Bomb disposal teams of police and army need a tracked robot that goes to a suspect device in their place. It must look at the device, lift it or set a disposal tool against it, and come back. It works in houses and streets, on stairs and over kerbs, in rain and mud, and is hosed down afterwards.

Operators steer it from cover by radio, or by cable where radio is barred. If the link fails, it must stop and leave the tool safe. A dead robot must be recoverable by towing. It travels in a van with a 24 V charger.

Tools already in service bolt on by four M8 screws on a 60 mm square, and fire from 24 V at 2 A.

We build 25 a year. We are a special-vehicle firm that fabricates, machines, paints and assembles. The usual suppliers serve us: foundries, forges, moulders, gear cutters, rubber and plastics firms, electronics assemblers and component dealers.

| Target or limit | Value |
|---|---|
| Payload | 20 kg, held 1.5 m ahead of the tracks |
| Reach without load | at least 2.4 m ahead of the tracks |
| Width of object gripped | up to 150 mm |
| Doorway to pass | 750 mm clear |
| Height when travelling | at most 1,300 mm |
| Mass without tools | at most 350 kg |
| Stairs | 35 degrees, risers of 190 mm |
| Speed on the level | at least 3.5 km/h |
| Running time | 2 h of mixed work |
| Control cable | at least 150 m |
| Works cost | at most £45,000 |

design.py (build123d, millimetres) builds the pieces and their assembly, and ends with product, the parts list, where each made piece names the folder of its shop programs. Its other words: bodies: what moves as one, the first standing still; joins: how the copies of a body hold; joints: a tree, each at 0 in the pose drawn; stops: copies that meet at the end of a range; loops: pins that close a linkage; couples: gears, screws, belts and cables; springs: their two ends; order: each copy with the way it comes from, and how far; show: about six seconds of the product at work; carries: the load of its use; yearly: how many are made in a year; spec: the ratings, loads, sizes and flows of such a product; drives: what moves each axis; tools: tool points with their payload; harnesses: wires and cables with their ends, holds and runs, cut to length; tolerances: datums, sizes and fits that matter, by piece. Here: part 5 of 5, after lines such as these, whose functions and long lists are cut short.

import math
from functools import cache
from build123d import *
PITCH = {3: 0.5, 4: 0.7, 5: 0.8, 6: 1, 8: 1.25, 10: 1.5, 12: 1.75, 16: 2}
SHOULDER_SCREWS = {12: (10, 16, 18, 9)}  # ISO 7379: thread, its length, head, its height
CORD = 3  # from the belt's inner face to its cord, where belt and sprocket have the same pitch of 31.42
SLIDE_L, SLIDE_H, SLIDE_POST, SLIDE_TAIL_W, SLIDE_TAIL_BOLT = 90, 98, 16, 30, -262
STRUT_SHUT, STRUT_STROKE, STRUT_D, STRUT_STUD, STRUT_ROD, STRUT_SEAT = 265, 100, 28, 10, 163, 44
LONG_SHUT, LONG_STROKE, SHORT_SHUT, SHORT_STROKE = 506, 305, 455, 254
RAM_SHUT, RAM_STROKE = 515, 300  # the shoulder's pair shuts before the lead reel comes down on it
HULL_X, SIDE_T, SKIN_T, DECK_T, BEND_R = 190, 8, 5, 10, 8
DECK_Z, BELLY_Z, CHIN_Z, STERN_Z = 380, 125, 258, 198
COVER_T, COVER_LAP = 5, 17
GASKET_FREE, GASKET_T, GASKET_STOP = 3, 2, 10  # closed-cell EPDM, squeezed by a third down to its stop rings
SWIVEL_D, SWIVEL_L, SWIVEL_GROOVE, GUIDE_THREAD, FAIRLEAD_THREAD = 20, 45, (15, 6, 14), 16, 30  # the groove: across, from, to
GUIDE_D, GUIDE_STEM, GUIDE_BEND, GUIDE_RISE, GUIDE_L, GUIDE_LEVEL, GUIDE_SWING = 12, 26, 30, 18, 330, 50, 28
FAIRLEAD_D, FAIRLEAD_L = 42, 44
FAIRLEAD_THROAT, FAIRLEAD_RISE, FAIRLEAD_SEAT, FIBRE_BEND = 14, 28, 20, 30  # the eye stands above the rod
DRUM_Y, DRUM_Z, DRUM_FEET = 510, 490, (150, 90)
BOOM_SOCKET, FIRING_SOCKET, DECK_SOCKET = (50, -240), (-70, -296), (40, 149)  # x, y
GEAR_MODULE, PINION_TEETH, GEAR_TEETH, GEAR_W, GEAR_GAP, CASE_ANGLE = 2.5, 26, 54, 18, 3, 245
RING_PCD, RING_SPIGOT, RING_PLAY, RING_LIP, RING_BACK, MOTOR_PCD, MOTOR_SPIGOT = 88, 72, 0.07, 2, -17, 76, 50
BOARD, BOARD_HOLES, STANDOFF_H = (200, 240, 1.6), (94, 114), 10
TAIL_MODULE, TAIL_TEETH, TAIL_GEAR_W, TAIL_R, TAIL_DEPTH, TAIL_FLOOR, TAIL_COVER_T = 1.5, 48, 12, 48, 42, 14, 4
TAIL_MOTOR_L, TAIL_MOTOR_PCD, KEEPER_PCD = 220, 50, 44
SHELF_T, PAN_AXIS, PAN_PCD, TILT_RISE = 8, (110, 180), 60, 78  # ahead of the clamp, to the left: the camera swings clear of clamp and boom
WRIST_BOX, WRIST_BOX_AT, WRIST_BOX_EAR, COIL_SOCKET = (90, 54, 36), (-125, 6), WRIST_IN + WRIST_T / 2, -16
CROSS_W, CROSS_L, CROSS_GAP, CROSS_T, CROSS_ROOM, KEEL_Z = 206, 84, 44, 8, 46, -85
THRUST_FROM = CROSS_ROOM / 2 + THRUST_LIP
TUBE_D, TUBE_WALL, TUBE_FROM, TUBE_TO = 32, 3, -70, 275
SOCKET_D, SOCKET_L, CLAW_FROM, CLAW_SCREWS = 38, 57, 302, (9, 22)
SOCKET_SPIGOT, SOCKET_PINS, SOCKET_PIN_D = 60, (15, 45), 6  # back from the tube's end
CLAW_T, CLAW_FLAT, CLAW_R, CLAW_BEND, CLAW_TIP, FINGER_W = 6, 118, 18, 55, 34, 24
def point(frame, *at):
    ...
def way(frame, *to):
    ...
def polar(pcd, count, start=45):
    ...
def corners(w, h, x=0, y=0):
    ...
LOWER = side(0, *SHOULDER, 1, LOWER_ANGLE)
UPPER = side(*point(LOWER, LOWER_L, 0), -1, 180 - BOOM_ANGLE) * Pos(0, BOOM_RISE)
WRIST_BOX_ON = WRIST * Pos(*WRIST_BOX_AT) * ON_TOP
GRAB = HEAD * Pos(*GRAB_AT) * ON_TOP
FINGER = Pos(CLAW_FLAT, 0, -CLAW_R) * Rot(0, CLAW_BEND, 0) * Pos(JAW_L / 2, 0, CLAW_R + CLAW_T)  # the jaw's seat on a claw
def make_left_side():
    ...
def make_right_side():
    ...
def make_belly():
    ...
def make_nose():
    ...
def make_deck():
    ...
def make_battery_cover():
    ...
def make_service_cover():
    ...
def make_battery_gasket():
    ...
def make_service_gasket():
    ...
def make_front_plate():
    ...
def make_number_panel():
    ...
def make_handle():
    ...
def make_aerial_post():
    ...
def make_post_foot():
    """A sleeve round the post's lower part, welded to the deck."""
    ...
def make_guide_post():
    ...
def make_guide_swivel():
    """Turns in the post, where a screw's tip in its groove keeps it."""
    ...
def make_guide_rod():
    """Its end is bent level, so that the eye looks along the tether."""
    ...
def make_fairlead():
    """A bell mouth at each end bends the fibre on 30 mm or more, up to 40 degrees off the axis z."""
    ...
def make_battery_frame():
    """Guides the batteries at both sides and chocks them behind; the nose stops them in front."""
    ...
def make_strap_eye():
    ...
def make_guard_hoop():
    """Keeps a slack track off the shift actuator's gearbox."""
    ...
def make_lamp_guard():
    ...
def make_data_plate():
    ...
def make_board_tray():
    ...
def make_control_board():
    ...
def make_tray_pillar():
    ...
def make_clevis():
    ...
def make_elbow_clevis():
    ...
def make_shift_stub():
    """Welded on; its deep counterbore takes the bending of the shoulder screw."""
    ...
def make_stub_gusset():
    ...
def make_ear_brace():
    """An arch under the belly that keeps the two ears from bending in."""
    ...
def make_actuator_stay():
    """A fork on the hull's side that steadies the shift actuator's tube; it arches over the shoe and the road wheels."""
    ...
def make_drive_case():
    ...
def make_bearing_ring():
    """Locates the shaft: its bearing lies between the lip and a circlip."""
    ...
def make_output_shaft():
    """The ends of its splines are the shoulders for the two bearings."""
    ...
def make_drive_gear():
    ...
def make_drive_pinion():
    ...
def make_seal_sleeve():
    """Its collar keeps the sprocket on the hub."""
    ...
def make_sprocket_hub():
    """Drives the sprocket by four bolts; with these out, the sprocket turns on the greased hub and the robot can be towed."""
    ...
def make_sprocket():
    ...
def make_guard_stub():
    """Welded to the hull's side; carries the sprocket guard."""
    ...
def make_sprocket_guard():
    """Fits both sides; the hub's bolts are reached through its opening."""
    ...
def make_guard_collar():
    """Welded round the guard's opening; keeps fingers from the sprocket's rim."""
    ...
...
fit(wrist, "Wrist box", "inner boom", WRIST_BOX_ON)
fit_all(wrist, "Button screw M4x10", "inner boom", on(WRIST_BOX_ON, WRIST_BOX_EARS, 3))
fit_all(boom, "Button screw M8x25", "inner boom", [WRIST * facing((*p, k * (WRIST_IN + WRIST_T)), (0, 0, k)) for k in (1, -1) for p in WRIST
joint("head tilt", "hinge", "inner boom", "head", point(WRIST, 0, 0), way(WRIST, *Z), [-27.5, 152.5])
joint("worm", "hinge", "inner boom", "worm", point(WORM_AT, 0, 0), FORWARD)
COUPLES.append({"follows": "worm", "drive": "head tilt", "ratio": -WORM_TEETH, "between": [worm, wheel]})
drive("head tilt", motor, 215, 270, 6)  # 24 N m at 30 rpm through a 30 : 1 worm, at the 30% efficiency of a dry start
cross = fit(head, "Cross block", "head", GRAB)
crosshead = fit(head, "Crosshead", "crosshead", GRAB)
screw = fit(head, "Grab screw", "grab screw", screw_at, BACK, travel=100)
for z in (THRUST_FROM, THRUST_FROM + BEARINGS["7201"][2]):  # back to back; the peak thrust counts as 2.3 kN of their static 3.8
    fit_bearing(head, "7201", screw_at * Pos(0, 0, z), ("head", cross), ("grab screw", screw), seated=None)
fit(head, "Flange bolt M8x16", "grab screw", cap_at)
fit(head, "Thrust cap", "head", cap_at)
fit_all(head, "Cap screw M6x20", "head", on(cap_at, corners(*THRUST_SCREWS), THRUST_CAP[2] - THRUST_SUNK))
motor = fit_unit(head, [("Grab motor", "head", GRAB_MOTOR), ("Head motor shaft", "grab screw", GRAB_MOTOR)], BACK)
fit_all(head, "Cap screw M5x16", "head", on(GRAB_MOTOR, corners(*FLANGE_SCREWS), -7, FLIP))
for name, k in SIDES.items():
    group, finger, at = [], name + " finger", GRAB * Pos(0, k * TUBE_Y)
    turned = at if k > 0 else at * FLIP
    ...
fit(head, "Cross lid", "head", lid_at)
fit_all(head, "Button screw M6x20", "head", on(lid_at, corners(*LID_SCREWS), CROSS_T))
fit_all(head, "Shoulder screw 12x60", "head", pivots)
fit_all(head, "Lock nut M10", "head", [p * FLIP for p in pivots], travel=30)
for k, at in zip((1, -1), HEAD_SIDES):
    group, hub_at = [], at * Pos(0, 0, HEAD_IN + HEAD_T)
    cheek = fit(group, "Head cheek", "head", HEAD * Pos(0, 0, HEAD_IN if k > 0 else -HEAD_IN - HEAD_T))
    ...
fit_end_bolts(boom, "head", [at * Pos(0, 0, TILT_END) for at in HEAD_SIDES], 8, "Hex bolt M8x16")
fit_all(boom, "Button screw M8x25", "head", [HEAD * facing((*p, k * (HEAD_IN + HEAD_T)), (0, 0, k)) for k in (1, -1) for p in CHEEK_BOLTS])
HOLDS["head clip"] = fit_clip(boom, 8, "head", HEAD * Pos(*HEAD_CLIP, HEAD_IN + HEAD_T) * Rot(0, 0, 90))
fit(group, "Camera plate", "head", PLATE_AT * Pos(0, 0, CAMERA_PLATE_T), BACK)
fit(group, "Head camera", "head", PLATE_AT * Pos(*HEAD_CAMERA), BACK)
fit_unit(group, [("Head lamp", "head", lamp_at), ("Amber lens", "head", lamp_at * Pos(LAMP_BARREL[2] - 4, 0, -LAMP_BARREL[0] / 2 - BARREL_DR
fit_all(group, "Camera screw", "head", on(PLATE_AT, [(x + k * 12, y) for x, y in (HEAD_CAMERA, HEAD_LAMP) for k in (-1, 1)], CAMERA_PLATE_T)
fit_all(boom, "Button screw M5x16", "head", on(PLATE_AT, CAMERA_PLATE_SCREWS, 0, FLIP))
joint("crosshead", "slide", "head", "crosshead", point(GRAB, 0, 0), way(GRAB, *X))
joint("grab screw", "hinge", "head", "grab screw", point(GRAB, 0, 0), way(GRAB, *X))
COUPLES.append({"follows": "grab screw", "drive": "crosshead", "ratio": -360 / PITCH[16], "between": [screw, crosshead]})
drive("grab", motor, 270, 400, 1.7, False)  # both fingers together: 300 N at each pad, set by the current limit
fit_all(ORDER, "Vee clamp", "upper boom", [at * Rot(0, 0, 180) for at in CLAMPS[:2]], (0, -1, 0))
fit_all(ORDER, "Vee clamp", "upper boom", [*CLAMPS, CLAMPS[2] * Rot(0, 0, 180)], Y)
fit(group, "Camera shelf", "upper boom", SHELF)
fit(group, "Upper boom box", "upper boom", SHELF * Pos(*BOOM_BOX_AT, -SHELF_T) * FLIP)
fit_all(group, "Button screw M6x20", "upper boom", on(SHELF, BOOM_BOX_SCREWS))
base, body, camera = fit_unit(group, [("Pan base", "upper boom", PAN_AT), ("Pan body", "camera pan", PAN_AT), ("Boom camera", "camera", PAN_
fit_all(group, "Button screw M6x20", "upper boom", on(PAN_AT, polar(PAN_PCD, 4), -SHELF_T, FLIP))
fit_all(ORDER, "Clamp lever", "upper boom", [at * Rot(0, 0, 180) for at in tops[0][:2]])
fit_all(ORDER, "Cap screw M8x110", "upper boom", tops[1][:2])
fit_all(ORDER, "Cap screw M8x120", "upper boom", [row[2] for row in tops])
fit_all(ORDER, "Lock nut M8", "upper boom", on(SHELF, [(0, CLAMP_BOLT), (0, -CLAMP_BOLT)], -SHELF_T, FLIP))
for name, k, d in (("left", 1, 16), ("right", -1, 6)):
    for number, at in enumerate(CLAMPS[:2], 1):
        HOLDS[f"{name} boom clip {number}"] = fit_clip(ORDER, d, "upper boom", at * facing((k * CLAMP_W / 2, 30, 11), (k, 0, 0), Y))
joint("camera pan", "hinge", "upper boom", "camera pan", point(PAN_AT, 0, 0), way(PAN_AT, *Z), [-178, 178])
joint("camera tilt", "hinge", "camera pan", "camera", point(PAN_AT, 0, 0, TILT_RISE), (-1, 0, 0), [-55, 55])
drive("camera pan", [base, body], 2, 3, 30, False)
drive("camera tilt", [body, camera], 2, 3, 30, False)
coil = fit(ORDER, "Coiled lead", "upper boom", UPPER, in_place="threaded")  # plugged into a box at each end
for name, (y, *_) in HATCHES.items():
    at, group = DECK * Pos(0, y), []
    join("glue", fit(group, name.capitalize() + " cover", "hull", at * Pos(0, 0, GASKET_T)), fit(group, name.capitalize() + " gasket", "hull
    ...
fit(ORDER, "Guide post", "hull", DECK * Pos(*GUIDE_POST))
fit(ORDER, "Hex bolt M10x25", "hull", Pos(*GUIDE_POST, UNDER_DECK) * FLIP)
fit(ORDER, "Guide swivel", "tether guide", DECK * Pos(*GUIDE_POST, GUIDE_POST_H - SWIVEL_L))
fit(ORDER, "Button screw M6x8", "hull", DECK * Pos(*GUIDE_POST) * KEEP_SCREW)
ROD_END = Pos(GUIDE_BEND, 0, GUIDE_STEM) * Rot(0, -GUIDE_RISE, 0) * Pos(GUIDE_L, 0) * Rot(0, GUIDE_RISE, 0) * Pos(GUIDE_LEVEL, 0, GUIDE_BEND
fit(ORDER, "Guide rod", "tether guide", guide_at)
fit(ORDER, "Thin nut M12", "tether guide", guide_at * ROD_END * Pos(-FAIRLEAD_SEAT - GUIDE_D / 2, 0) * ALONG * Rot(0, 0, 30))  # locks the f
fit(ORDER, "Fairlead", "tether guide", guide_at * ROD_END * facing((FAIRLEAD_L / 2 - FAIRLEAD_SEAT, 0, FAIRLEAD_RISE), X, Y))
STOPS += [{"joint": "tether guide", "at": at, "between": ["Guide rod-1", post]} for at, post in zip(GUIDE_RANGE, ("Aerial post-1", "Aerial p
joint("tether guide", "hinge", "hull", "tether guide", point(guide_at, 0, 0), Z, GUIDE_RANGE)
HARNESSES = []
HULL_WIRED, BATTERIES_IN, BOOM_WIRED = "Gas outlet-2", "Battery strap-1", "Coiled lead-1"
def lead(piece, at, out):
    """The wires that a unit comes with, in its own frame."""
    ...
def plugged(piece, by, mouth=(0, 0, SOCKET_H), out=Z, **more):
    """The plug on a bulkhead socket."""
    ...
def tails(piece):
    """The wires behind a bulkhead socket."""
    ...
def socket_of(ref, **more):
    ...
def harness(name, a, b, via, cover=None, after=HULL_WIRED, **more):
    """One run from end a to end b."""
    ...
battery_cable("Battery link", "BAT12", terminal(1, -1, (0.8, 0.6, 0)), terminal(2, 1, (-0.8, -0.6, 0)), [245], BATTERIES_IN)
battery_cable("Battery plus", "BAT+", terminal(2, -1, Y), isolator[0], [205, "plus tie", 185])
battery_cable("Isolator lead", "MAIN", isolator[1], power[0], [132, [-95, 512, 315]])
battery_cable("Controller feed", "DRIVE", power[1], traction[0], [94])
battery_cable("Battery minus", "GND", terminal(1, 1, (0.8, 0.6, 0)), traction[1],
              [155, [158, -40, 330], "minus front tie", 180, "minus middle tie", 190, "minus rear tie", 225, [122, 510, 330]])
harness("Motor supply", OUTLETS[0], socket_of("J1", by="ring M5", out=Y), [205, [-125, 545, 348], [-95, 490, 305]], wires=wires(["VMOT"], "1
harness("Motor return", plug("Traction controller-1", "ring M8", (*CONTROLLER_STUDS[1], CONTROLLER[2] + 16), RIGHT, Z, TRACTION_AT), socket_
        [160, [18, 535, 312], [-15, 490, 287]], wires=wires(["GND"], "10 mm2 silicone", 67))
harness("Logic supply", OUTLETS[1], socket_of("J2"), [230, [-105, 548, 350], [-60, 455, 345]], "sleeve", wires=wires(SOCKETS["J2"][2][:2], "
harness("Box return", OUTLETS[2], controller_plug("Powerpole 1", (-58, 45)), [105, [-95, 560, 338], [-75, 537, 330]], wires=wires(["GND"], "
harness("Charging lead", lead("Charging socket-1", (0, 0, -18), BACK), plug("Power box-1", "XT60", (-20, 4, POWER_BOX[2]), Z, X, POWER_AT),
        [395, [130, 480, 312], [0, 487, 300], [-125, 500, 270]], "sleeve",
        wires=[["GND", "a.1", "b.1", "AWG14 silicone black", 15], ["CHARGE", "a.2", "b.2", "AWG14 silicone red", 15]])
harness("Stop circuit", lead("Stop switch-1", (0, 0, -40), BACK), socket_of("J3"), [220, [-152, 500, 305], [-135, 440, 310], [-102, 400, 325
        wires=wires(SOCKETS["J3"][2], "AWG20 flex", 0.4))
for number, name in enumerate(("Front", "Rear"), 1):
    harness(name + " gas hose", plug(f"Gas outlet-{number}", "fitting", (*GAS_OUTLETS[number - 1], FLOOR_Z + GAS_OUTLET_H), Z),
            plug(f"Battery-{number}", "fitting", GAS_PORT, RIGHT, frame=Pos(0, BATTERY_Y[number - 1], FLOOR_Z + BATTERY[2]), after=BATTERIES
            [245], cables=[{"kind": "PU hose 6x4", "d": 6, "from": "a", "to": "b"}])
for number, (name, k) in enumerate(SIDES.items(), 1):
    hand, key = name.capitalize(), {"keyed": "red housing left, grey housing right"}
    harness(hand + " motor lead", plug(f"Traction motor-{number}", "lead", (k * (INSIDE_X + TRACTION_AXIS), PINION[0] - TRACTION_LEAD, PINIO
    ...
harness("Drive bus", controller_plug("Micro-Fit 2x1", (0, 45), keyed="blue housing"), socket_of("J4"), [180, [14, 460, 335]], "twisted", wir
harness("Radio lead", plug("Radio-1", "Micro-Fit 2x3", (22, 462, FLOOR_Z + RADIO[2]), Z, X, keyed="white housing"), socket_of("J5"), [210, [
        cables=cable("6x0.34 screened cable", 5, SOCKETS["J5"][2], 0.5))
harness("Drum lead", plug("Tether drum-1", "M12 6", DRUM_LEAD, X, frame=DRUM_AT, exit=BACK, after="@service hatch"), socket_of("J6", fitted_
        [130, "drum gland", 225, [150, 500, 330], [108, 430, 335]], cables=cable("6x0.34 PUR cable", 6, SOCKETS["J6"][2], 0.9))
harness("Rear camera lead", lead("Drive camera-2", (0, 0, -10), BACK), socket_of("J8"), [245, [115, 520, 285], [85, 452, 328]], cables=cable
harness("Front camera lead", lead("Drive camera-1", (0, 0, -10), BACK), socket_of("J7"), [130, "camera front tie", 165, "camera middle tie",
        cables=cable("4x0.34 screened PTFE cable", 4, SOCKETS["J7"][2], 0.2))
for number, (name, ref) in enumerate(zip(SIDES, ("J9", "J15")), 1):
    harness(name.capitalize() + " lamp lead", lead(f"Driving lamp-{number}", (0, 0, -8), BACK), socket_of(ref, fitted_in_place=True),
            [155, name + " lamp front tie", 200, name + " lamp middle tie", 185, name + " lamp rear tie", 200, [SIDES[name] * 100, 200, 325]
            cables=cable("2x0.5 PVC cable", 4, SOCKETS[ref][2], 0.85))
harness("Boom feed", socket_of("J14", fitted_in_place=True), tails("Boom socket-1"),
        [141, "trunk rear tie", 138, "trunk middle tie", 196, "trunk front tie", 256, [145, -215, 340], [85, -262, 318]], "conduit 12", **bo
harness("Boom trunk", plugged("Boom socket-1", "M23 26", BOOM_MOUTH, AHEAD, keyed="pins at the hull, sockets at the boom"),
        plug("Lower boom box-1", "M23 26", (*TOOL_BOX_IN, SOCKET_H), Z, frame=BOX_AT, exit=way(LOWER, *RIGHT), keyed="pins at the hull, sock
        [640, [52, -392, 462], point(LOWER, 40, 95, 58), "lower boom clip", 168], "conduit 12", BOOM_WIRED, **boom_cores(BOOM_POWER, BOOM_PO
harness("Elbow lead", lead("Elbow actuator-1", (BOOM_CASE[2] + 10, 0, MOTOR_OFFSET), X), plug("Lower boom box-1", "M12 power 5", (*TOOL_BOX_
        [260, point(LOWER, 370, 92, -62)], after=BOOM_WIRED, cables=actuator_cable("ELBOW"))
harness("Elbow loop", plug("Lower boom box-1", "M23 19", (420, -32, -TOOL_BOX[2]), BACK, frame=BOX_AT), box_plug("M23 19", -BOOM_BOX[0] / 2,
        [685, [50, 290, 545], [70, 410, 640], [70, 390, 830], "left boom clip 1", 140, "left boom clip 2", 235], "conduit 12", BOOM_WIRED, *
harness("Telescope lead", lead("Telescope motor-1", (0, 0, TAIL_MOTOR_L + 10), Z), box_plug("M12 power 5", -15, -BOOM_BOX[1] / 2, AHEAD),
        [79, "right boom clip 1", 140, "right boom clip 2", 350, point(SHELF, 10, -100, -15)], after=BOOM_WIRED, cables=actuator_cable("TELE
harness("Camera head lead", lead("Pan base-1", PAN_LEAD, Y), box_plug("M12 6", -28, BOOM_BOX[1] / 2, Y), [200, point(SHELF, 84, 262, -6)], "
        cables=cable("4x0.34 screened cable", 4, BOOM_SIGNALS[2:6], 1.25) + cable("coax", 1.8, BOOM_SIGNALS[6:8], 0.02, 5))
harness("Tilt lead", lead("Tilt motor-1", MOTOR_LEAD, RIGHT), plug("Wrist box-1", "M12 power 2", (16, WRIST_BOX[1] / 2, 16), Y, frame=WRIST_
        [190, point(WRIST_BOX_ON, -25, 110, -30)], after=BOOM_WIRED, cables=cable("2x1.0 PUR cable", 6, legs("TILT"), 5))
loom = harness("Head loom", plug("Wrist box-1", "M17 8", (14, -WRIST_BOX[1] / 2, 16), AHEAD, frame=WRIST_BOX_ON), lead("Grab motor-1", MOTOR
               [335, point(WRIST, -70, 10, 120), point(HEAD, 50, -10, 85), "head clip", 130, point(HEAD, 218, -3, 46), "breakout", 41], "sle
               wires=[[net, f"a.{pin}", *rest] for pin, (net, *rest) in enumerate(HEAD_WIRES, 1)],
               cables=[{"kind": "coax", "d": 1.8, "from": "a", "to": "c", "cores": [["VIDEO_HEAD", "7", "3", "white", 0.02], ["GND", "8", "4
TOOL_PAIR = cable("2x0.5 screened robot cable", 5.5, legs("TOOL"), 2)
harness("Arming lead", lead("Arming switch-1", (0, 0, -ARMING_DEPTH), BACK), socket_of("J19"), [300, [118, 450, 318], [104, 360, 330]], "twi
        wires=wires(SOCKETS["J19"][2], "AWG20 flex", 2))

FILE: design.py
harness("Firing feed", socket_of("J20"), tails("Firing socket-1"),
        [180, [-125, 212, 338], "firing rear tie", 147, "firing middle tie", 147, "firing front tie", 220, [-150, -250, 338], [-100, -290, 335]], cables=TOOL_PAIR)
harness("Firing lead", plugged("Firing socket-1", "M12 2", exit=Y), lead("Lead reel-1", point(REEL_FEED, 0, 0), BACK),
        [370, point(LOWER, 70, -70, FIRING_SOCKET[0]), "firing clip", 290, point(LOWER, 420, -85, -78)], after=BOOM_WIRED, cables=TOOL_PAIR)
harness("Tool lead", lead("Lead reel-1", point(REEL_MOUTH, 0, 0), way(REEL_MOUTH, *Z)), plugged("Stowage socket-1", "M12 2"), [500, [-130, -160, 738]],
        after=BOOM_WIRED, cables=TOOL_PAIR)

# ================================================================ list of pieces
AL, SHEET_AL, HARD_AL, STAINLESS, C45 = "aluminium 6061-T6", "aluminium 5052-H32", "aluminium 7075-T6", "stainless steel 303", "steel C45"
BLACK, ANODISED, GREY = "#17191a paint", "#202224 anodised aluminium", "#62675d paint"

MADE = [(SHEET_AL, BLACK, "Left side, Right side, Belly, Nose, Deck, Battery cover, Service cover, Front plate, Number panel, Actuator stay, Stub gusset, Ear brace, Battery frame, Boom plate, Box plate, Reel arm, Sprocket guard"),
        (SHEET_AL, "aluminium", "Board tray, Data plate"),
        (SHEET_AL, GREY, "Lamp guard"),
        (AL, BLACK, "Aerial post, Clevis, Elbow clevis, Shift stub, Guard stub, Guard collar, Track beam, Rail boss, Anchor bar, Cross member, Top member"),
        ("aluminium 6061-T4", BLACK, "Handle, Strap eye, Guard hoop"),
        (AL, GREY, "Idler bracket"),
        (AL, ANODISED, "Guide post, Fairlead, Drive case, Sprocket, Sprocket disc, Idler slide, Idler carrier, Shoulder cheek, Lead collar, Lead arm, Cradle, Vee clamp, Outer tube, "
                       "Tail housing, Tail cover, Camera shelf, Left wrist plate, Right wrist plate, Worm block, Worm case, Worm cap, Sump plate, Head cheek, Cross block, Cross lid, Claw socket, Jaw, Camera plate"),
        (AL, "aluminium", "Tray pillar, Bearing ring, Wheel hub, Inner tube, Grab tube"),
        (HARD_AL, ANODISED, "Wrist plug, Grab lever"),
        (STAINLESS, "stainless steel", "Seal sleeve, Wheel axle, Guide swivel"),
        ("stainless steel 420", "stainless steel", "Shoulder shaft, Push shaft, Elbow shaft, Tilt shaft, Idler rod, Grab screw"),
        ("stainless steel 304", "dark grey steel", "Rail, Bearing keeper"),
        (C45, "steel", "Output shaft, Drive gear, Drive pinion, Tail gear"),
        (C45, BLACK, "Sprocket hub, Tilt hub"),
        ("alloy steel 42CrMo4", BLACK, "Left claw, Right claw, Guide rod"),
        ("phosphor bronze", "bronze", "Piston, Crosshead"),
        ("phosphor bronze", BLACK, "Shoe, Keeper shoe"),
        ("acetal (POM)", "#26282a plastic", "Wheel disc, Mouth guide, Wheel spacer"),
        ("foam", "black rubber", "Battery gasket, Service gasket"),
        ("rubber NBR", "black rubber", "Jaw pad"),
        ("FR4", "green", "Control board"),
        ("HDPE", "#26282a plastic", "Slide pad"),  # the UHMW grade
        (AL, ANODISED, "Wheel sleeve, Thrust cap"),
        ("rubber NBR", "black rubber", "Mouth wiper"),
        ("stainless steel 304", "dark grey steel", "Wiper plate"),
        (AL, BLACK, "Post foot")]
PIECES = {name: {"folder": name.lower().replace(" ", "_"), "material": material, "finish": finish} for material, finish, names in MADE for name in names.split(", ")}


def thread(male, d, start, end, pitch=None):
    return {"male": male, "d": d, "pitch": pitch or PITCH[d], "from": list(start), "to": list(end)}


def taps(points, d, z0, z1, pitch=None):
    return [thread(False, d, (*p, z0), (*p, z1), pitch) for p in points]


def stem(d, length, pitch=None):
    return [thread(True, d, (0, 0, 0), (0, 0, -length), pitch)]


def bought(text, *parts):
    """Each part of a unit: name, material, finish, grams, and its threads if it has any."""
    for name, material, finish, grams, *threads in parts:
        PIECES[name] = {"bought": text, "material": material, "finish": finish, **({"grams": grams} if grams else {}), **({"threads": threads[0]} if threads else {})}


PIECES["Grab screw"]["threads"] = [thread(True, 16, (0, 0, 5 - CROSS_ROOM / 2), (0, 0, THRUST_FROM))]
PIECES["Crosshead"]["threads"] = [thread(False, 16, (-15, 0, 0), (15, 0, 0))]
PIECES["Guide rod"]["threads"] = [thread(True, GUIDE_D, (0, 0, 0), (0, 0, GUIDE_THREAD)), thread(True, GUIDE_D, point(ROD_END, -FAIRLEAD_THREAD, 0), point(ROD_END, 0, 0))]
PIECES["Guide swivel"]["threads"] = [thread(False, GUIDE_D, (0, 0, SWIVEL_L - GUIDE_THREAD), (0, 0, SWIVEL_L))]
PIECES["Fairlead"]["threads"] = taps([(0, -FAIRLEAD_RISE)], GUIDE_D, -FAIRLEAD_L / 2, FAIRLEAD_SEAT - FAIRLEAD_L / 2)

STANDARDS = {"Cap screw": "ISO4762", "Button screw": "ISO7380", "Sunk screw": "ISO10642", "Hex bolt": "ISO4017", "Set screw": "ISO4026", "Lock nut": "ISO7040",
             "Thin nut": "ISO4035", "Dowel": "ISO2338"}
for name in PLACES:
    kind, _, size = name.rpartition(" ")
    if kind in STANDARDS:
        PIECES[name] = {"bought": f"{STANDARDS[kind]} {size}", "finish": "stainless steel"}
    elif kind == "Washer":
        bought(f"extra large washer ISO 7094 {size}", (name, "stainless steel", "stainless steel", None))
    elif kind == "Key":
        bought(f"parallel key DIN 6885 A, {size}", (name, C45, "steel", None))
    elif kind == "Bush":
        bought(f"flanged composite bush, PTFE-lined bronze, bore x length {size}", (name, "bronze", "bronze", None))
    elif kind == "Shoulder screw":
        bought(f"shoulder screw ISO 7379 {size}, 12.9, zinc flake", (name, "alloy steel 12.9", "zinc steel", None, stem(*SHOULDER_SCREWS[int(size[:2])][:2])))
    elif kind == "Cable clip":
        bought(f"P-clip {size} mm, rubber-lined steel, M5", (name, "stainless steel", "black rubber", 8))
    elif kind == "Gland":
        bought(f"cable gland {size} x 1.5, IP68", (name, "PA6", "black plastic", 14, stem(int(size[1:]), 8, 1.5)))
for code, text in (("6002", "ball bearing 6002-2RS C3, 15 x 32 x 9"), ("6206", "ball bearing 6206-2RS, 30 x 62 x 16"),
                   ("3201", "double-row angular contact ball bearing 3201-2RS, 12 x 32 x 16"), ("7004", "angular contact ball bearing 7004-2RS, 20 x 42 x 12"),
                   ("7201", "angular contact ball bearing 7201-B-2RS, 40 degrees, for pairing, 12 x 32 x 10")):
    bought(text, *[(f"{which} ring {code}", "bearing steel 100Cr6", "steel", None) for which in ("Inner", "Outer")])
ACTUATOR = "electric linear actuator 24 V 10 A, 25% duty, ball screw with wrap spring brake and overload clutch, 10 k position potentiometer, IP65, stroke "
bought(f"{ACTUATOR}{LONG_STROKE}, 4500 N, 22 mm/s unloaded", ("Shift actuator", "steel and aluminium", BLACK, 5000), ("Shift rod", "stainless steel", "chrome", 1000))
bought(f"{ACTUATOR}{RAM_STROKE}, 6800 N, 15 mm/s unloaded", ("Shoulder actuator", "steel and aluminium", BLACK, 4800), ("Shoulder rod", "stainless steel", "chrome", 1000))
bought(f"{ACTUATOR}{SHORT_STROKE}, 10000 N, 11 mm/s unloaded", ("Elbow actuator", "steel and aluminium", BLACK, 4500), ("Elbow rod", "stainless steel", "chrome", 850))
bought(f"rigid-locking gas spring 14/28 with M10 studs, stroke {STRUT_STROKE}, length {STRUT_SHUT + STRUT_STROKE}, 1500 N out and 2660 N in, holds 10 kN locked",
       ("Tension strut", "steel", BLACK, 560, stem(10, STRUT_STUD)), ("Tension rod", "steel", "chrome", 210, stem(10, SLIDE_POST + STRUT_STUD)))
bought("solenoid release head 24 V 20 W for a locking gas spring, M10, IP65", ("Strut release", "steel", BLACK, 180, taps([(0, 0)], 10, 0, STRUT_STUD + 3)))
bought(f"rubber track belt with aramid cord {CORD} mm under its inner face, 90 wide, 84 teeth of 31.42 pitch, 42 cleats", ("Track", "rubber", "#2c2d2f rubber", 4600))
bought("brushed gear motor 24 V 600 W, right-angle two-speed gearbox 30 : 1 and 10.8 : 1 with solenoid change, spring-applied brake, splined shaft",
       ("Traction motor", "steel and aluminium", BLACK, 13500, taps(polar(MOTOR_PCD, 4, CASE_ANGLE + 45) + polar(MOTOR_PCD, 4, 45 - CASE_ANGLE), 8, 0, -20)),
       ("Traction shaft", C45, "steel", 180, taps([(0, 0)], 8, SIDE_T + GEAR_GAP + GEAR_W - 0.5, SIDE_T + GEAR_GAP)))
GEAR_SCREW = taps([(0, 0)], 5, -TAIL_FLOOR - 17.5, -TAIL_FLOOR - 6)
bought("planetary gear motor 70 mm, 24 V 100 W, 375 rpm, 2 N m, turns-counting limit switches and potentiometer, IP65",
       ("Telescope motor", "steel", BLACK, 3400, taps(polar(TAIL_MOTOR_PCD, 4), 5, 0, 13)), ("Telescope shaft", C45, "steel", 60, GEAR_SCREW))
bought("stainless lead screw Tr16x4 with machined ends and flanged bronze nut",
       ("Lead screw", STAINLESS, "stainless steel", 980, GEAR_SCREW + taps([(0, 0)], 8, SCREW_END, SCREW_END - 16)), ("Lead nut", "bronze", "bronze", 130))
bought("planetary gear motor 52 mm, 24 V 100 W, 40 rpm, 18 N m, square flange, 6 mm tang, slip clutch, turns-counting limit switches, IP65",
       ("Grab motor", "steel", BLACK, 1500), ("Head motor shaft", C45, "steel", 35))
bought("planetary gear motor 52 mm, 24 V 100 W, 30 rpm, 24 N m, square flange, keyed 12 mm shaft, wrap spring brake, slip clutch, turns-counting limit switches, IP65",
       ("Tilt motor", "steel", "#d8d6c4 paint", 1600), ("Tilt motor shaft", C45, "steel", 55))
bought("worm of a matched set 30 : 1, module 3, centres 63: case-hardened and ground, machined ends", ("Worm", "case-hardening steel 16MnCr5", "steel", None))
bought("throated worm wheel of a matched set 30 : 1, module 3, centres 63, 310 N m: bore 25 with two keyways", ("Worm wheel", "phosphor bronze", "bronze", None))
bought("pan and tilt zoom camera 12 V 15 W with worm gear motors, RS-485, IP66",
       ("Pan base", "aluminium", BLACK, 700, taps(polar(PAN_PCD, 4), 6, 0, 14)), ("Pan body", "aluminium", "#3a3d42 paint", 800), ("Boom camera", "aluminium", BLACK, 1100))
TRIPOD = taps([(-12, 0), (12, 0)], 6.35, 0, -12, 1.27)
bought("colour camera 12 V 3 W in a sealed housing, 1/4-20 foot", ("Head camera", "aluminium", BLACK, 480, TRIPOD))
bought("LED work lamp 12 V 5 W, amber, 1/4-20 foot", ("Head lamp", "aluminium", BLACK, 340, TRIPOD), ("Amber lens", "PC", "#ff8a1e plastic", 20))
bought("button head screw 1/4-20 x 5/8", ("Camera screw", "stainless steel", "stainless steel", None, stem(6.35, 16, 1.27)))
bought("wide-angle camera 12 V 2 W, M16 stem, IP67", ("Drive camera", "aluminium", BLACK, 70, stem(16, 10, 1.5)))
bought("LED driving lamp 12 V 10 W, IP67", ("Driving lamp", "aluminium", "#33373a paint", 420), ("Lamp lens", "PC", "#7c8682 plastic", 25))
bought("self-winding fibre tether drum 24 V 20 W, 200 m, with modem",
       ("Tether drum", "aluminium", BLACK, 6500, taps(corners(*DRUM_FEET), 6, *(DECK_Z + GASKET_T + COVER_T - DRUM_Z + z for z in (0, 13)))),
       ("Tether pack", "PVC", "#d8452a plastic", 1100))
bought("spring cable reel 125 mm with ratchet and slip rings 24 V 4 A, for 3 m of screened tool lead", ("Lead reel", "PA6", "black plastic", 900, taps([(0, 0)], 10, 0, 16)))
for name, text, d, grams in (("Boom socket", "M23 angled bulkhead socket with a head that turns, 26 contacts", 25, 70), ("Actuator socket", "M12 power bulkhead socket, 5 contacts", 16, 30),
                             ("Firing socket", "M12 bulkhead socket, 2 contacts", 16, 20), ("Stowage socket", "M12 dummy socket that shorts its plug", 12, 15)):
    bought(f"{text}, M{d} x 1.5, IP67", (name, "brass", "nickel", grams, stem(d, 8, 1.5)))
bought("ground-plane aerial 1.2 GHz with coax lead", ("Video aerial", "stainless steel", BLACK, 120))
bought("whip aerial 458 MHz with coax lead", ("Command aerial", "stainless steel", BLACK, 110))
bought("coiled cord, polyurethane, 8 x 0.75 mm2 and coax, moulded plugs", ("Coiled lead", "TPU", "black rubber", 450))
bought("sealed lead-acid battery 12 V 80 Ah, BCI group 24, M8 terminals, lifting handles, central degassing port with flame arrester", ("Battery", "ABS and lead", "dark grey plastic", 25000))
bought("ratchet strap 35 mm, webbing with looped ends", ("Battery strap", "fabric", "black fabric", 320))
bought("push-in hose fitting M10 for 6 mm hose", ("Gas outlet", "PA6", "black plastic", 4, stem(10, 6)))
for name, text, finish, grams in (("Traction controller", "four-quadrant motor controller 24 V, 2 x 60 A, limit set to 45 A, with brake and range outputs", "aluminium", 1400),
                                  ("Power box", "power distribution box 24 V: 200 A contactor and fused outlets of 70, 15 and 7.5 A", "dark grey plastic", 750),
                                  ("Radio", "radio unit 24 V 12 W: 458 MHz command modem and 1.2 GHz video transmitter", "aluminium", 1100),
                                  ("Lower boom box", "die-cast junction box 170 x 100 x 80 with sockets, IP66", BLACK, 1300),
                                  ("Upper boom box", "die-cast junction box 110 x 90 x 46 with sockets, IP66", BLACK, 520)):
    bought(text, (name, "aluminium", finish, grams, taps(FEET[name], 6, 0, 14)))
bought("die-cast junction box 90 x 54 x 36 with sockets, IP66", ("Wrist box", "aluminium", BLACK, 240))
bought("battery isolator switch 24 V with 150 A breaker, IP67", ("Isolator", "PA6", "black plastic", 190), ("Isolator key", "PA6", "#b01e28 plastic", 12))
bought("emergency stop button for a tapped M22 x 1.5 wall, twist release, 1 NC, IP67", ("Stop switch", "PA6", "black plastic", 40, stem(22, 14, 1.5)), ("Stop button", "PA6", "#b01e28 plastic", 15))
bought("key switch 24 V 5 A for a tapped M22 x 1.5 wall, 1 NO, key out only when open, IP67", ("Arming switch", "brass", "nickel", 70, stem(22, 14, 1.5)))
bought("charging socket 24 V 15 A with cap, M22", ("Charging socket", "aluminium", BLACK, 45, stem(22, 18, 1.5)))
bought("rotary shaft seal 40 x 52 x 7 AS", ("Shaft seal", "rubber NBR", "black rubber", 12))
bought("bore circlip DIN 472 62 x 2, groove 65 x 2.15", ("Bore circlip", "spring steel", "blackened steel", 12))
bought("shaft circlip DIN 471 30 x 1.5, groove 28.6 x 1.6", ("Shaft circlip", "spring steel", "blackened steel", 3.2))
for name in ("Bore circlip", "Shaft circlip"):
    PIECES[name]["flexible"] = True
bought("hex flange bolt M8 x 16, class 8.8, zinc plated, DIN 6921", ("Flange bolt M8x16", "steel", "zinc steel", 16, stem(8, 16)))
bought("grease nipple M6, DIN 71412 A, straight, with sealing washer", ("Grease nipple", "stainless steel", "stainless steel", 4, stem(6, 3.9)))
bought("spacer ring 5.3 x 10 x 2", ("Gasket stop", "stainless steel", "stainless steel", None))
bought("membrane vent M16 x 1.5, IP67", ("Vent", "PA6", "black plastic", 5, stem(16, 10, 1.5)))
bought("ribbed tube insert for round tube 32 x 3", ("Tube plug", "PE", "black plastic", 4))
bought("cable tie mount 24 x 24, bonded with epoxy", ("Tie mount", "PA6", "black plastic", 2))
bought("hexagon standoff M3 x 10, male-female", ("Standoff", "brass", "brass", 2, stem(3, 6) + taps([(0, 0)], 3, STANDOFF_H, STANDOFF_H - 7.5)))
bought("eye bolt DIN 580 M10, stainless A2", ("Towing eye", "stainless steel", "stainless steel", 110, stem(10, 17)))
bought("adjustable clamping lever M8 x 110, lever 63 mm", ("Clamp lever", "zinc and steel", BLACK, 115, stem(8, 110)))


def copies(name, piece):
    return [place * piece for place in PLACES[name]]


if __name__ == "__main__":
    assembly = Compound(children=[
        *copies("Belly", make_belly()),  # Belly
        *copies("Nose", make_nose()),  # Nose
        *copies("Left side", make_left_side()),  # Left side
        *copies("Right side", make_right_side()),  # Right side
        *copies("Battery frame", make_battery_frame()),  # Battery frame
        *copies("Strap eye", make_strap_eye()),  # Strap eye
        *copies("Guard hoop", make_guard_hoop()),  # Guard hoop
        *copies("Guard stub", make_guard_stub()),  # Guard stub
        *copies("Deck", make_deck()),  # Deck
        *copies("Ear brace", make_ear_brace()),  # Ear brace
        *copies("Shift stub", make_shift_stub()),  # Shift stub
        *copies("Stub gusset", make_stub_gusset()),  # Stub gusset
        *copies("Actuator stay", make_actuator_stay()),  # Actuator stay
        *copies("Clevis", make_clevis()),  # Clevis
        *copies("Handle", make_handle()),  # Handle
        *copies("Aerial post", make_aerial_post()),  # Aerial post
        *copies("Post foot", make_post_foot()),  # Post foot
        *copies("Shoe", make_shoe()),  # Shoe
        *copies("Keeper shoe", make_keeper_shoe()),  # Keeper shoe
        *copies("Hex bolt M8x25", make_hex_bolt(8, 25)),  # Hex bolt M8x25
        *copies("Traction motor", make_traction_motor()),  # Traction motor
        *copies("Traction shaft", make_traction_shaft()),  # Traction shaft
        *copies("Sunk screw M8x25", make_sunk_screw(8, 25)),  # Sunk screw M8x25
        *copies("Bearing ring", make_bearing_ring()),  # Bearing ring
        *copies("Sunk screw M6x20", make_sunk_screw(6, 20)),  # Sunk screw M6x20
        *copies("Outer ring 6206", make_outer_ring("6206", balls=9.5)),  # Outer ring 6206
        *copies("Inner ring 6206", make_inner_ring("6206", balls=9.5)),  # Inner ring 6206
        *copies("Output shaft", make_output_shaft()),  # Output shaft
        *copies("Bore circlip", make_bore_circlip()),  # Bore circlip
        *copies("Shaft circlip", make_shaft_circlip()),  # Shaft circlip
        *copies("Drive gear", make_drive_gear()),  # Drive gear
        *copies("Drive pinion", make_drive_pinion()),  # Drive pinion
        *copies("Washer M8", make_washer(8)),  # Washer M8
        *copies("Hex bolt M8x16", make_hex_bolt(8, 16)),  # Hex bolt M8x16
        *copies("Dowel 5x16", make_dowel(5, 16)),  # Dowel 5x16
        *copies("Drive case", make_drive_case()),  # Drive case
        *copies("Shaft seal", make_shaft_seal()),  # Shaft seal
        *copies("Cap screw M6x30", make_cap_screw(6, 30)),  # Cap screw M6x30
        *copies("Seal sleeve", make_seal_sleeve()),  # Seal sleeve
        *copies("Key 8x50", make_key(8, 50)),  # Key 8x50
        *copies("Sprocket", make_sprocket()),  # Sprocket
        *copies("Sprocket disc", make_sprocket_disc()),  # Sprocket disc
        *copies("Sunk screw M6x25", make_sunk_screw(6, 25)),  # Sunk screw M6x25
        *copies("Sprocket hub", make_sprocket_hub()),  # Sprocket hub
        *copies("Washer M12", make_washer(12)),  # Washer M12
        *copies("Hex bolt M12x25", make_hex_bolt(12, 25)),  # Hex bolt M12x25
        *copies("Lock nut M8", make_lock_nut(8)),  # Lock nut M8
        *copies("Shift actuator", make_shift_actuator()),  # Shift actuator
        *copies("Shift rod", make_shift_rod()),  # Shift rod
        *copies("Shoulder screw 12x50", make_shoulder_screw(12, 50)),  # Shoulder screw 12x50
        *copies("Track beam", make_track_beam()),  # Track beam
        *copies("Rail boss", make_rail_boss()),  # Rail boss
        *copies("Wheel hub", make_wheel_hub()),  # Wheel hub
        *copies("Wheel axle", make_wheel_axle()),  # Wheel axle
        *copies("Outer ring 6002", make_outer_ring("6002")),  # Outer ring 6002
        *copies("Inner ring 6002", make_inner_ring("6002")),  # Inner ring 6002
        *copies("Wheel disc", make_wheel_disc()),  # Wheel disc
        *copies("Wheel sleeve", make_wheel_sleeve()),  # Wheel sleeve
        *copies("Slide pad", make_slide_pad()),  # Slide pad
        *copies("Sunk screw M5x12", make_sunk_screw(5, 12)),  # Sunk screw M5x12
        *copies("Rail", make_rail()),  # Rail
        *copies("Sunk screw M8x35", make_sunk_screw(8, 35)),  # Sunk screw M8x35
        *copies("Hex bolt M10x40", make_hex_bolt(10, 40)),  # Hex bolt M10x40
        *copies("Shoulder screw 12x40", make_shoulder_screw(12, 40)),  # Shoulder screw 12x40
        *copies("Idler slide", make_idler_slide()),  # Idler slide
        *copies("Bush 20x16.5", make_bush(20, 16.5)),  # Bush 20x16.5

        *copies("Tension strut", make_tension_strut()),  # Tension strut
        *copies("Tension rod", make_tension_rod()),  # Tension rod
        *copies("Strut release", make_strut_release()),  # Strut release
        *copies("Idler carrier", make_idler_carrier()),  # Idler carrier
        *copies("Idler rod", make_idler_rod()),  # Idler rod
        *copies("Idler bracket", make_idler_bracket()),  # Idler bracket
        *copies("Track", make_track()),  # Track
        *copies("Sprocket guard", make_sprocket_guard()),  # Sprocket guard
        *copies("Guard collar", make_guard_collar()),  # Guard collar
        *copies("Front plate", make_front_plate()),  # Front plate
        *copies("Button screw M8x25", make_button_screw(8, 25)),  # Button screw M8x25
        *copies("Number panel", make_number_panel()),  # Number panel
        *copies("Button screw M4x8", make_button_screw(4, 8)),  # Button screw M4x8
        *copies("Driving lamp", make_driving_lamp()),  # Driving lamp
        *copies("Lamp lens", make_lamp_lens()),  # Lamp lens
        *copies("Lamp guard", make_lamp_guard()),  # Lamp guard
        *copies("Button screw M5x40", make_button_screw(5, 40)),  # Button screw M5x40
        *copies("Data plate", make_data_plate()),  # Data plate
        *copies("Drive camera", make_drive_camera()),  # Drive camera
        *copies("Tie mount", make_tie_mount()),  # Tie mount
        *copies("Power box", make_power_box()),  # Power box
        *copies("Traction controller", make_traction_controller()),  # Traction controller
        *copies("Button screw M6x16", make_button_screw(6, 16)),  # Button screw M6x16
        *copies("Radio", make_radio()),  # Radio
        *copies("Tray pillar", make_tray_pillar()),  # Tray pillar
        *copies("Board tray", make_board_tray()),  # Board tray
        *copies("Standoff", make_standoff()),  # Standoff
        *copies("Control board", make_control_board()),  # Control board
        *copies("Cap screw M3x8", make_cap_screw(3, 8)),  # Cap screw M3x8
        *copies("Stop switch", make_stop_switch()),  # Stop switch
        *copies("Stop button", make_stop_button()),  # Stop button
        *copies("Isolator", make_isolator()),  # Isolator
        *copies("Isolator key", make_isolator_key()),  # Isolator key
        *copies("Cap screw M5x16", make_cap_screw(5, 16)),  # Cap screw M5x16
        *copies("Charging socket", make_charging_socket()),  # Charging socket
        *copies("Arming switch", make_arming_switch()),  # Arming switch
        *copies("Boom socket", make_boom_socket()),  # Boom socket
        *copies("Firing socket", make_socket(16, 23, 14)),  # Firing socket
        *copies("Actuator socket", make_socket(16, 34, 16)),  # Actuator socket
        *copies("Gland M12", make_gland(12, 6)),  # Gland M12
        *copies("Towing eye", make_towing_eye()),  # Towing eye
        *copies("Thin nut M10", make_thin_nut(10)),  # Thin nut M10
        *copies("Vent", make_vent()),  # Vent
        *copies("Video aerial", make_video_aerial()),  # Video aerial
        *copies("Set screw M6x6", make_set_screw(6, 6)),  # Set screw M6x6
        *copies("Command aerial", make_command_aerial()),  # Command aerial
        *copies("Gas outlet", make_gas_outlet()),  # Gas outlet
        *copies("Battery", make_battery()),  # Battery
        *copies("Battery strap", make_battery_strap()),  # Battery strap
        *copies("Shoulder cheek", make_shoulder_cheek()),  # Shoulder cheek
        *copies("Bush 25x21.5", make_bush(25, 21.5)),  # Bush 25x21.5
        *copies("Cap screw M10x30", make_cap_screw(10, 30)),  # Cap screw M10x30
        *copies("Anchor bar", make_anchor_bar()),  # Anchor bar
        *copies("Cross member", make_cross_member()),  # Cross member
        *copies("Boom plate", make_boom_plate()),  # Boom plate
        *copies("Top member", make_top_member()),  # Top member
        *copies("Elbow clevis", make_elbow_clevis()),  # Elbow clevis
        *copies("Box plate", make_box_plate()),  # Box plate
        *copies("Reel arm", make_reel_arm()),  # Reel arm
        *copies("Lower boom box", make_lower_boom_box()),  # Lower boom box
        *copies("Lead reel", make_lead_reel()),  # Lead reel
        *copies("Hex bolt M10x25", make_hex_bolt(10, 25)),  # Hex bolt M10x25
        *copies("Cable clip 16", make_cable_clip(16)),  # Cable clip 16
        *copies("Button screw M5x10", make_button_screw(5, 10)),  # Button screw M5x10
        *copies("Push shaft", make_push_shaft()),  # Push shaft
        *copies("Set screw M6x20", make_set_screw(6, 20)),  # Set screw M6x20
        *copies("Cradle", make_cradle()),  # Cradle
        *copies("Elbow shaft", make_elbow_shaft()),  # Elbow shaft
        *copies("Shoulder shaft", make_shoulder_shaft()),  # Shoulder shaft
        *copies("Shoulder actuator", make_shoulder_actuator()),  # Shoulder actuator
        *copies("Shoulder rod", make_shoulder_rod()),  # Shoulder rod
        *copies("Elbow actuator", make_elbow_actuator()),  # Elbow actuator
        *copies("Elbow rod", make_elbow_rod()),  # Elbow rod
        *copies("Lead collar", make_lead_collar()),  # Lead collar
        *copies("Cap screw M6x45", make_cap_screw(6, 45)),  # Cap screw M6x45
        *copies("Lead arm", make_lead_arm()),  # Lead arm
        *copies("Stowage socket", make_socket(12, 20, 13)),  # Stowage socket
        *copies("Piston", make_piston()),  # Piston
        *copies("Lead screw", make_lead_screw()),  # Lead screw
        *copies("Lead nut", make_lead_nut()),  # Lead nut
        *copies("Inner tube", make_inner_tube()),  # Inner tube
        *copies("Sunk screw M5x10", make_sunk_screw(5, 10)),  # Sunk screw M5x10
        *copies("Outer tube", make_outer_tube()),  # Outer tube
        *copies("Mouth guide", make_mouth_guide()),  # Mouth guide
        *copies("Button screw M4x6", make_button_screw(4, 6)),  # Button screw M4x6
        *copies("Mouth wiper", make_mouth_wiper()),  # Mouth wiper
        *copies("Wiper plate", make_wiper_plate()),  # Wiper plate
        *copies("Button screw M3x10", make_button_screw(3, 10)),  # Button screw M3x10
        *copies("Grease nipple", make_grease_nipple()),  # Grease nipple
        *copies("Tail housing", make_tail_housing()),  # Tail housing
        *copies("Outer ring 3201", make_outer_ring("3201")),  # Outer ring 3201
        *copies("Inner ring 3201", make_inner_ring("3201")),  # Inner ring 3201
        *copies("Bearing keeper", make_bearing_keeper()),  # Bearing keeper
        *copies("Button screw M4x10", make_button_screw(4, 10)),  # Button screw M4x10
        *copies("Telescope motor", make_telescope_motor()),  # Telescope motor
        *copies("Telescope shaft", make_telescope_shaft()),  # Telescope shaft
        *copies("Button screw M5x25", make_button_screw(5, 25)),  # Button screw M5x25
        *copies("Button screw M5x12", make_button_screw(5, 12)),  # Button screw M5x12
        *copies("Key 4x14", make_key(4, 14)),  # Key 4x14
        *copies("Tail gear", make_tail_gear()),  # Tail gear
        *copies("Washer M5", make_washer(5)),  # Washer M5
        *copies("Tail cover", make_tail_cover()),  # Tail cover
        *copies("Button screw M4x12", make_button_screw(4, 12)),  # Button screw M4x12
        *copies("Wrist plug", make_wrist_plug()),  # Wrist plug
        *copies("Worm", make_worm()),  # Worm
        *copies("Worm block", make_worm_block()),  # Worm block
        *copies("Outer ring 7004", make_outer_ring("7004")),  # Outer ring 7004
        *copies("Inner ring 7004", make_inner_ring("7004")),  # Inner ring 7004
        *copies("Worm cap", make_worm_cap()),  # Worm cap
        *copies("Tilt motor", make_head_motor()),  # Tilt motor
        *copies("Tilt motor shaft", make_tilt_motor_shaft()),  # Tilt motor shaft
        *copies("Head motor shaft", make_head_motor_shaft()),  # Head motor shaft
        *copies("Tilt shaft", make_tilt_shaft()),  # Tilt shaft
        *copies("Worm wheel", make_worm_wheel()),  # Worm wheel
        *copies("Wheel spacer", make_wheel_spacer()),  # Wheel spacer
        *copies("Worm case", make_worm_case()),  # Worm case
        *copies("Right wrist plate", make_right_wrist_plate()),  # Right wrist plate
        *copies("Bush 25x11.5", make_bush(25, 11.5)),  # Bush 25x11.5
        *copies("Left wrist plate", make_left_wrist_plate()),  # Left wrist plate
        *copies("Sump plate", make_sump_plate()),  # Sump plate
        *copies("Wrist box", make_wrist_box()),  # Wrist box
        *copies("Cross block", make_cross_block()),  # Cross block
        *copies("Camera plate", make_camera_plate()),  # Camera plate
        *copies("Head camera", make_head_camera()),  # Head camera
        *copies("Head lamp", make_head_lamp()),  # Head lamp
        *copies("Amber lens", make_amber_lens()),  # Amber lens
        *copies("Camera screw", make_button_screw(6.35, 16)),  # Camera screw
        *copies("Crosshead", make_crosshead()),  # Crosshead
        *copies("Grab screw", make_grab_screw()),  # Grab screw
        *copies("Outer ring 7201", make_outer_ring("7201")),  # Outer ring 7201
        *copies("Inner ring 7201", make_inner_ring("7201")),  # Inner ring 7201
        *copies("Flange bolt M8x16", make_flange_bolt()),  # Flange bolt M8x16
        *copies("Thrust cap", make_thrust_cap()),  # Thrust cap
        *copies("Cap screw M6x20", make_cap_screw(6, 20)),  # Cap screw M6x20
        *copies("Grab motor", make_head_motor()),  # Grab motor
        *copies("Grab lever", make_grab_lever()),  # Grab lever
        *copies("Grab tube", make_grab_tube()),  # Grab tube
        *copies("Tube plug", make_tube_plug()),  # Tube plug
        *copies("Claw socket", make_claw_socket()),  # Claw socket
        *copies("Dowel 6x32", make_dowel(SOCKET_PIN_D, TUBE_D)),  # Dowel 6x32
        *copies("Left claw", make_left_claw()),  # Left claw
        *copies("Right claw", make_right_claw()),  # Right claw
        *copies("Jaw", make_jaw()),  # Jaw
        *copies("Jaw pad", make_jaw_pad()),  # Jaw pad
        *copies("Cross lid", make_cross_lid()),  # Cross lid
        *copies("Button screw M6x20", make_button_screw(6, 20)),  # Button screw M6x20
        *copies("Shoulder screw 12x60", make_shoulder_screw(12, 60)),  # Shoulder screw 12x60
        *copies("Lock nut M10", make_lock_nut(10)),  # Lock nut M10
        *copies("Head cheek", make_head_cheek()),  # Head cheek
        *copies("Tilt hub", make_tilt_hub()),  # Tilt hub
        *copies("Cable clip 8", make_cable_clip(8)),  # Cable clip 8
        *copies("Vee clamp", make_vee_clamp()),  # Vee clamp
        *copies("Camera shelf", make_camera_shelf()),  # Camera shelf
        *copies("Upper boom box", make_upper_boom_box()),  # Upper boom box
        *copies("Pan base", make_pan_base()),  # Pan base
        *copies("Pan body", make_pan_body()),  # Pan body
        *copies("Boom camera", make_boom_camera()),  # Boom camera
        *copies("Clamp lever", make_clamp_lever()),  # Clamp lever
        *copies("Cap screw M8x110", make_cap_screw(8, 110)),  # Cap screw M8x110
        *copies("Cap screw M8x120", make_cap_screw(8, 120)),  # Cap screw M8x120
        *copies("Cable clip 6", make_cable_clip(6)),  # Cable clip 6
        *copies("Coiled lead", make_coiled_lead()),  # Coiled lead
        *copies("Battery cover", make_battery_cover()),  # Battery cover
        *copies("Battery gasket", make_battery_gasket()),  # Battery gasket
        *copies("Gasket stop", make_gasket_stop()),  # Gasket stop
        *copies("Button screw M5x16", make_button_screw(5, 16)),  # Button screw M5x16
        *copies("Service cover", make_service_cover()),  # Service cover
        *copies("Service gasket", make_service_gasket()),  # Service gasket
        *copies("Tether drum", make_tether_drum()),  # Tether drum
        *copies("Tether pack", make_tether_pack()),  # Tether pack
        *copies("Guide post", make_guide_post()),  # Guide post
        *copies("Guide swivel", make_guide_swivel()),  # Guide swivel
        *copies("Button screw M6x8", make_button_screw(6, 8)),  # Button screw M6x8
        *copies("Guide rod", make_guide_rod()),  # Guide rod
        *copies("Thin nut M12", make_thin_nut(12)),  # Thin nut M12
        *copies("Fairlead", make_fairlead()),  # Fairlead
    ])

product = {
    "name": "Tracked bomb disposal robot",
    "yearly": 25,
    "pieces": PIECES,
    "bodies": BODIES,
    "joins": JOINS,
    "joints": JOINTS,
    "stops": STOPS,
    "loops": LOOPS,
    "couples": COUPLES,
    # The coiled lead is a cable that stretches with the telescope, and carries no load
    "springs": [{"copy": coil, "from": ["upper boom", point(UPPER, 450, -78, -66)], "to": ["inner boom", point(WRIST_BOX_ON, COIL_SOCKET, WRIST_BOX[1] / 2, 16)]}],
    "drives": DRIVES,
    "tools": [{"on": "Left claw-1", "at": point(GRAB * Pos(CLAW_FROM, 0, -CLAW_T / 2) * FINGER, 0, 0), "payload_kg": 20}],
    "tolerances": {"together": [["Grab tube", "Claw socket"]]},  # their pin holes; each tube stays with its socket
    "harnesses": HARNESSES,
    "order": ORDER,
    "show": [{"move": {"left track": 360, "right track": 360, "camera pan": -25, "camera tilt": 20, "grab": 8.5}, "seconds": 1.2},
             {"move": {"shoulder": 48, "elbow": 34, "telescope": 320, "head tilt": 50, "camera pan": 0}, "seconds": 2},
             {"move": {"grab": -2}, "seconds": 0.6},
             {"move": {"shoulder": 10, "elbow": 24, "telescope": 0, "head tilt": 20, "camera tilt": 0}, "seconds": 1.3},
             {"move": {"left track": 0, "right track": 0}, "seconds": 1}],
    "carries": [{"on": ["Left claw-1", "Right claw-1"], "newtons": 200}],
    "spec": {"size": [None, None, 1130], "grams": 300000, "volts": 24, "run_hours": 2},
}
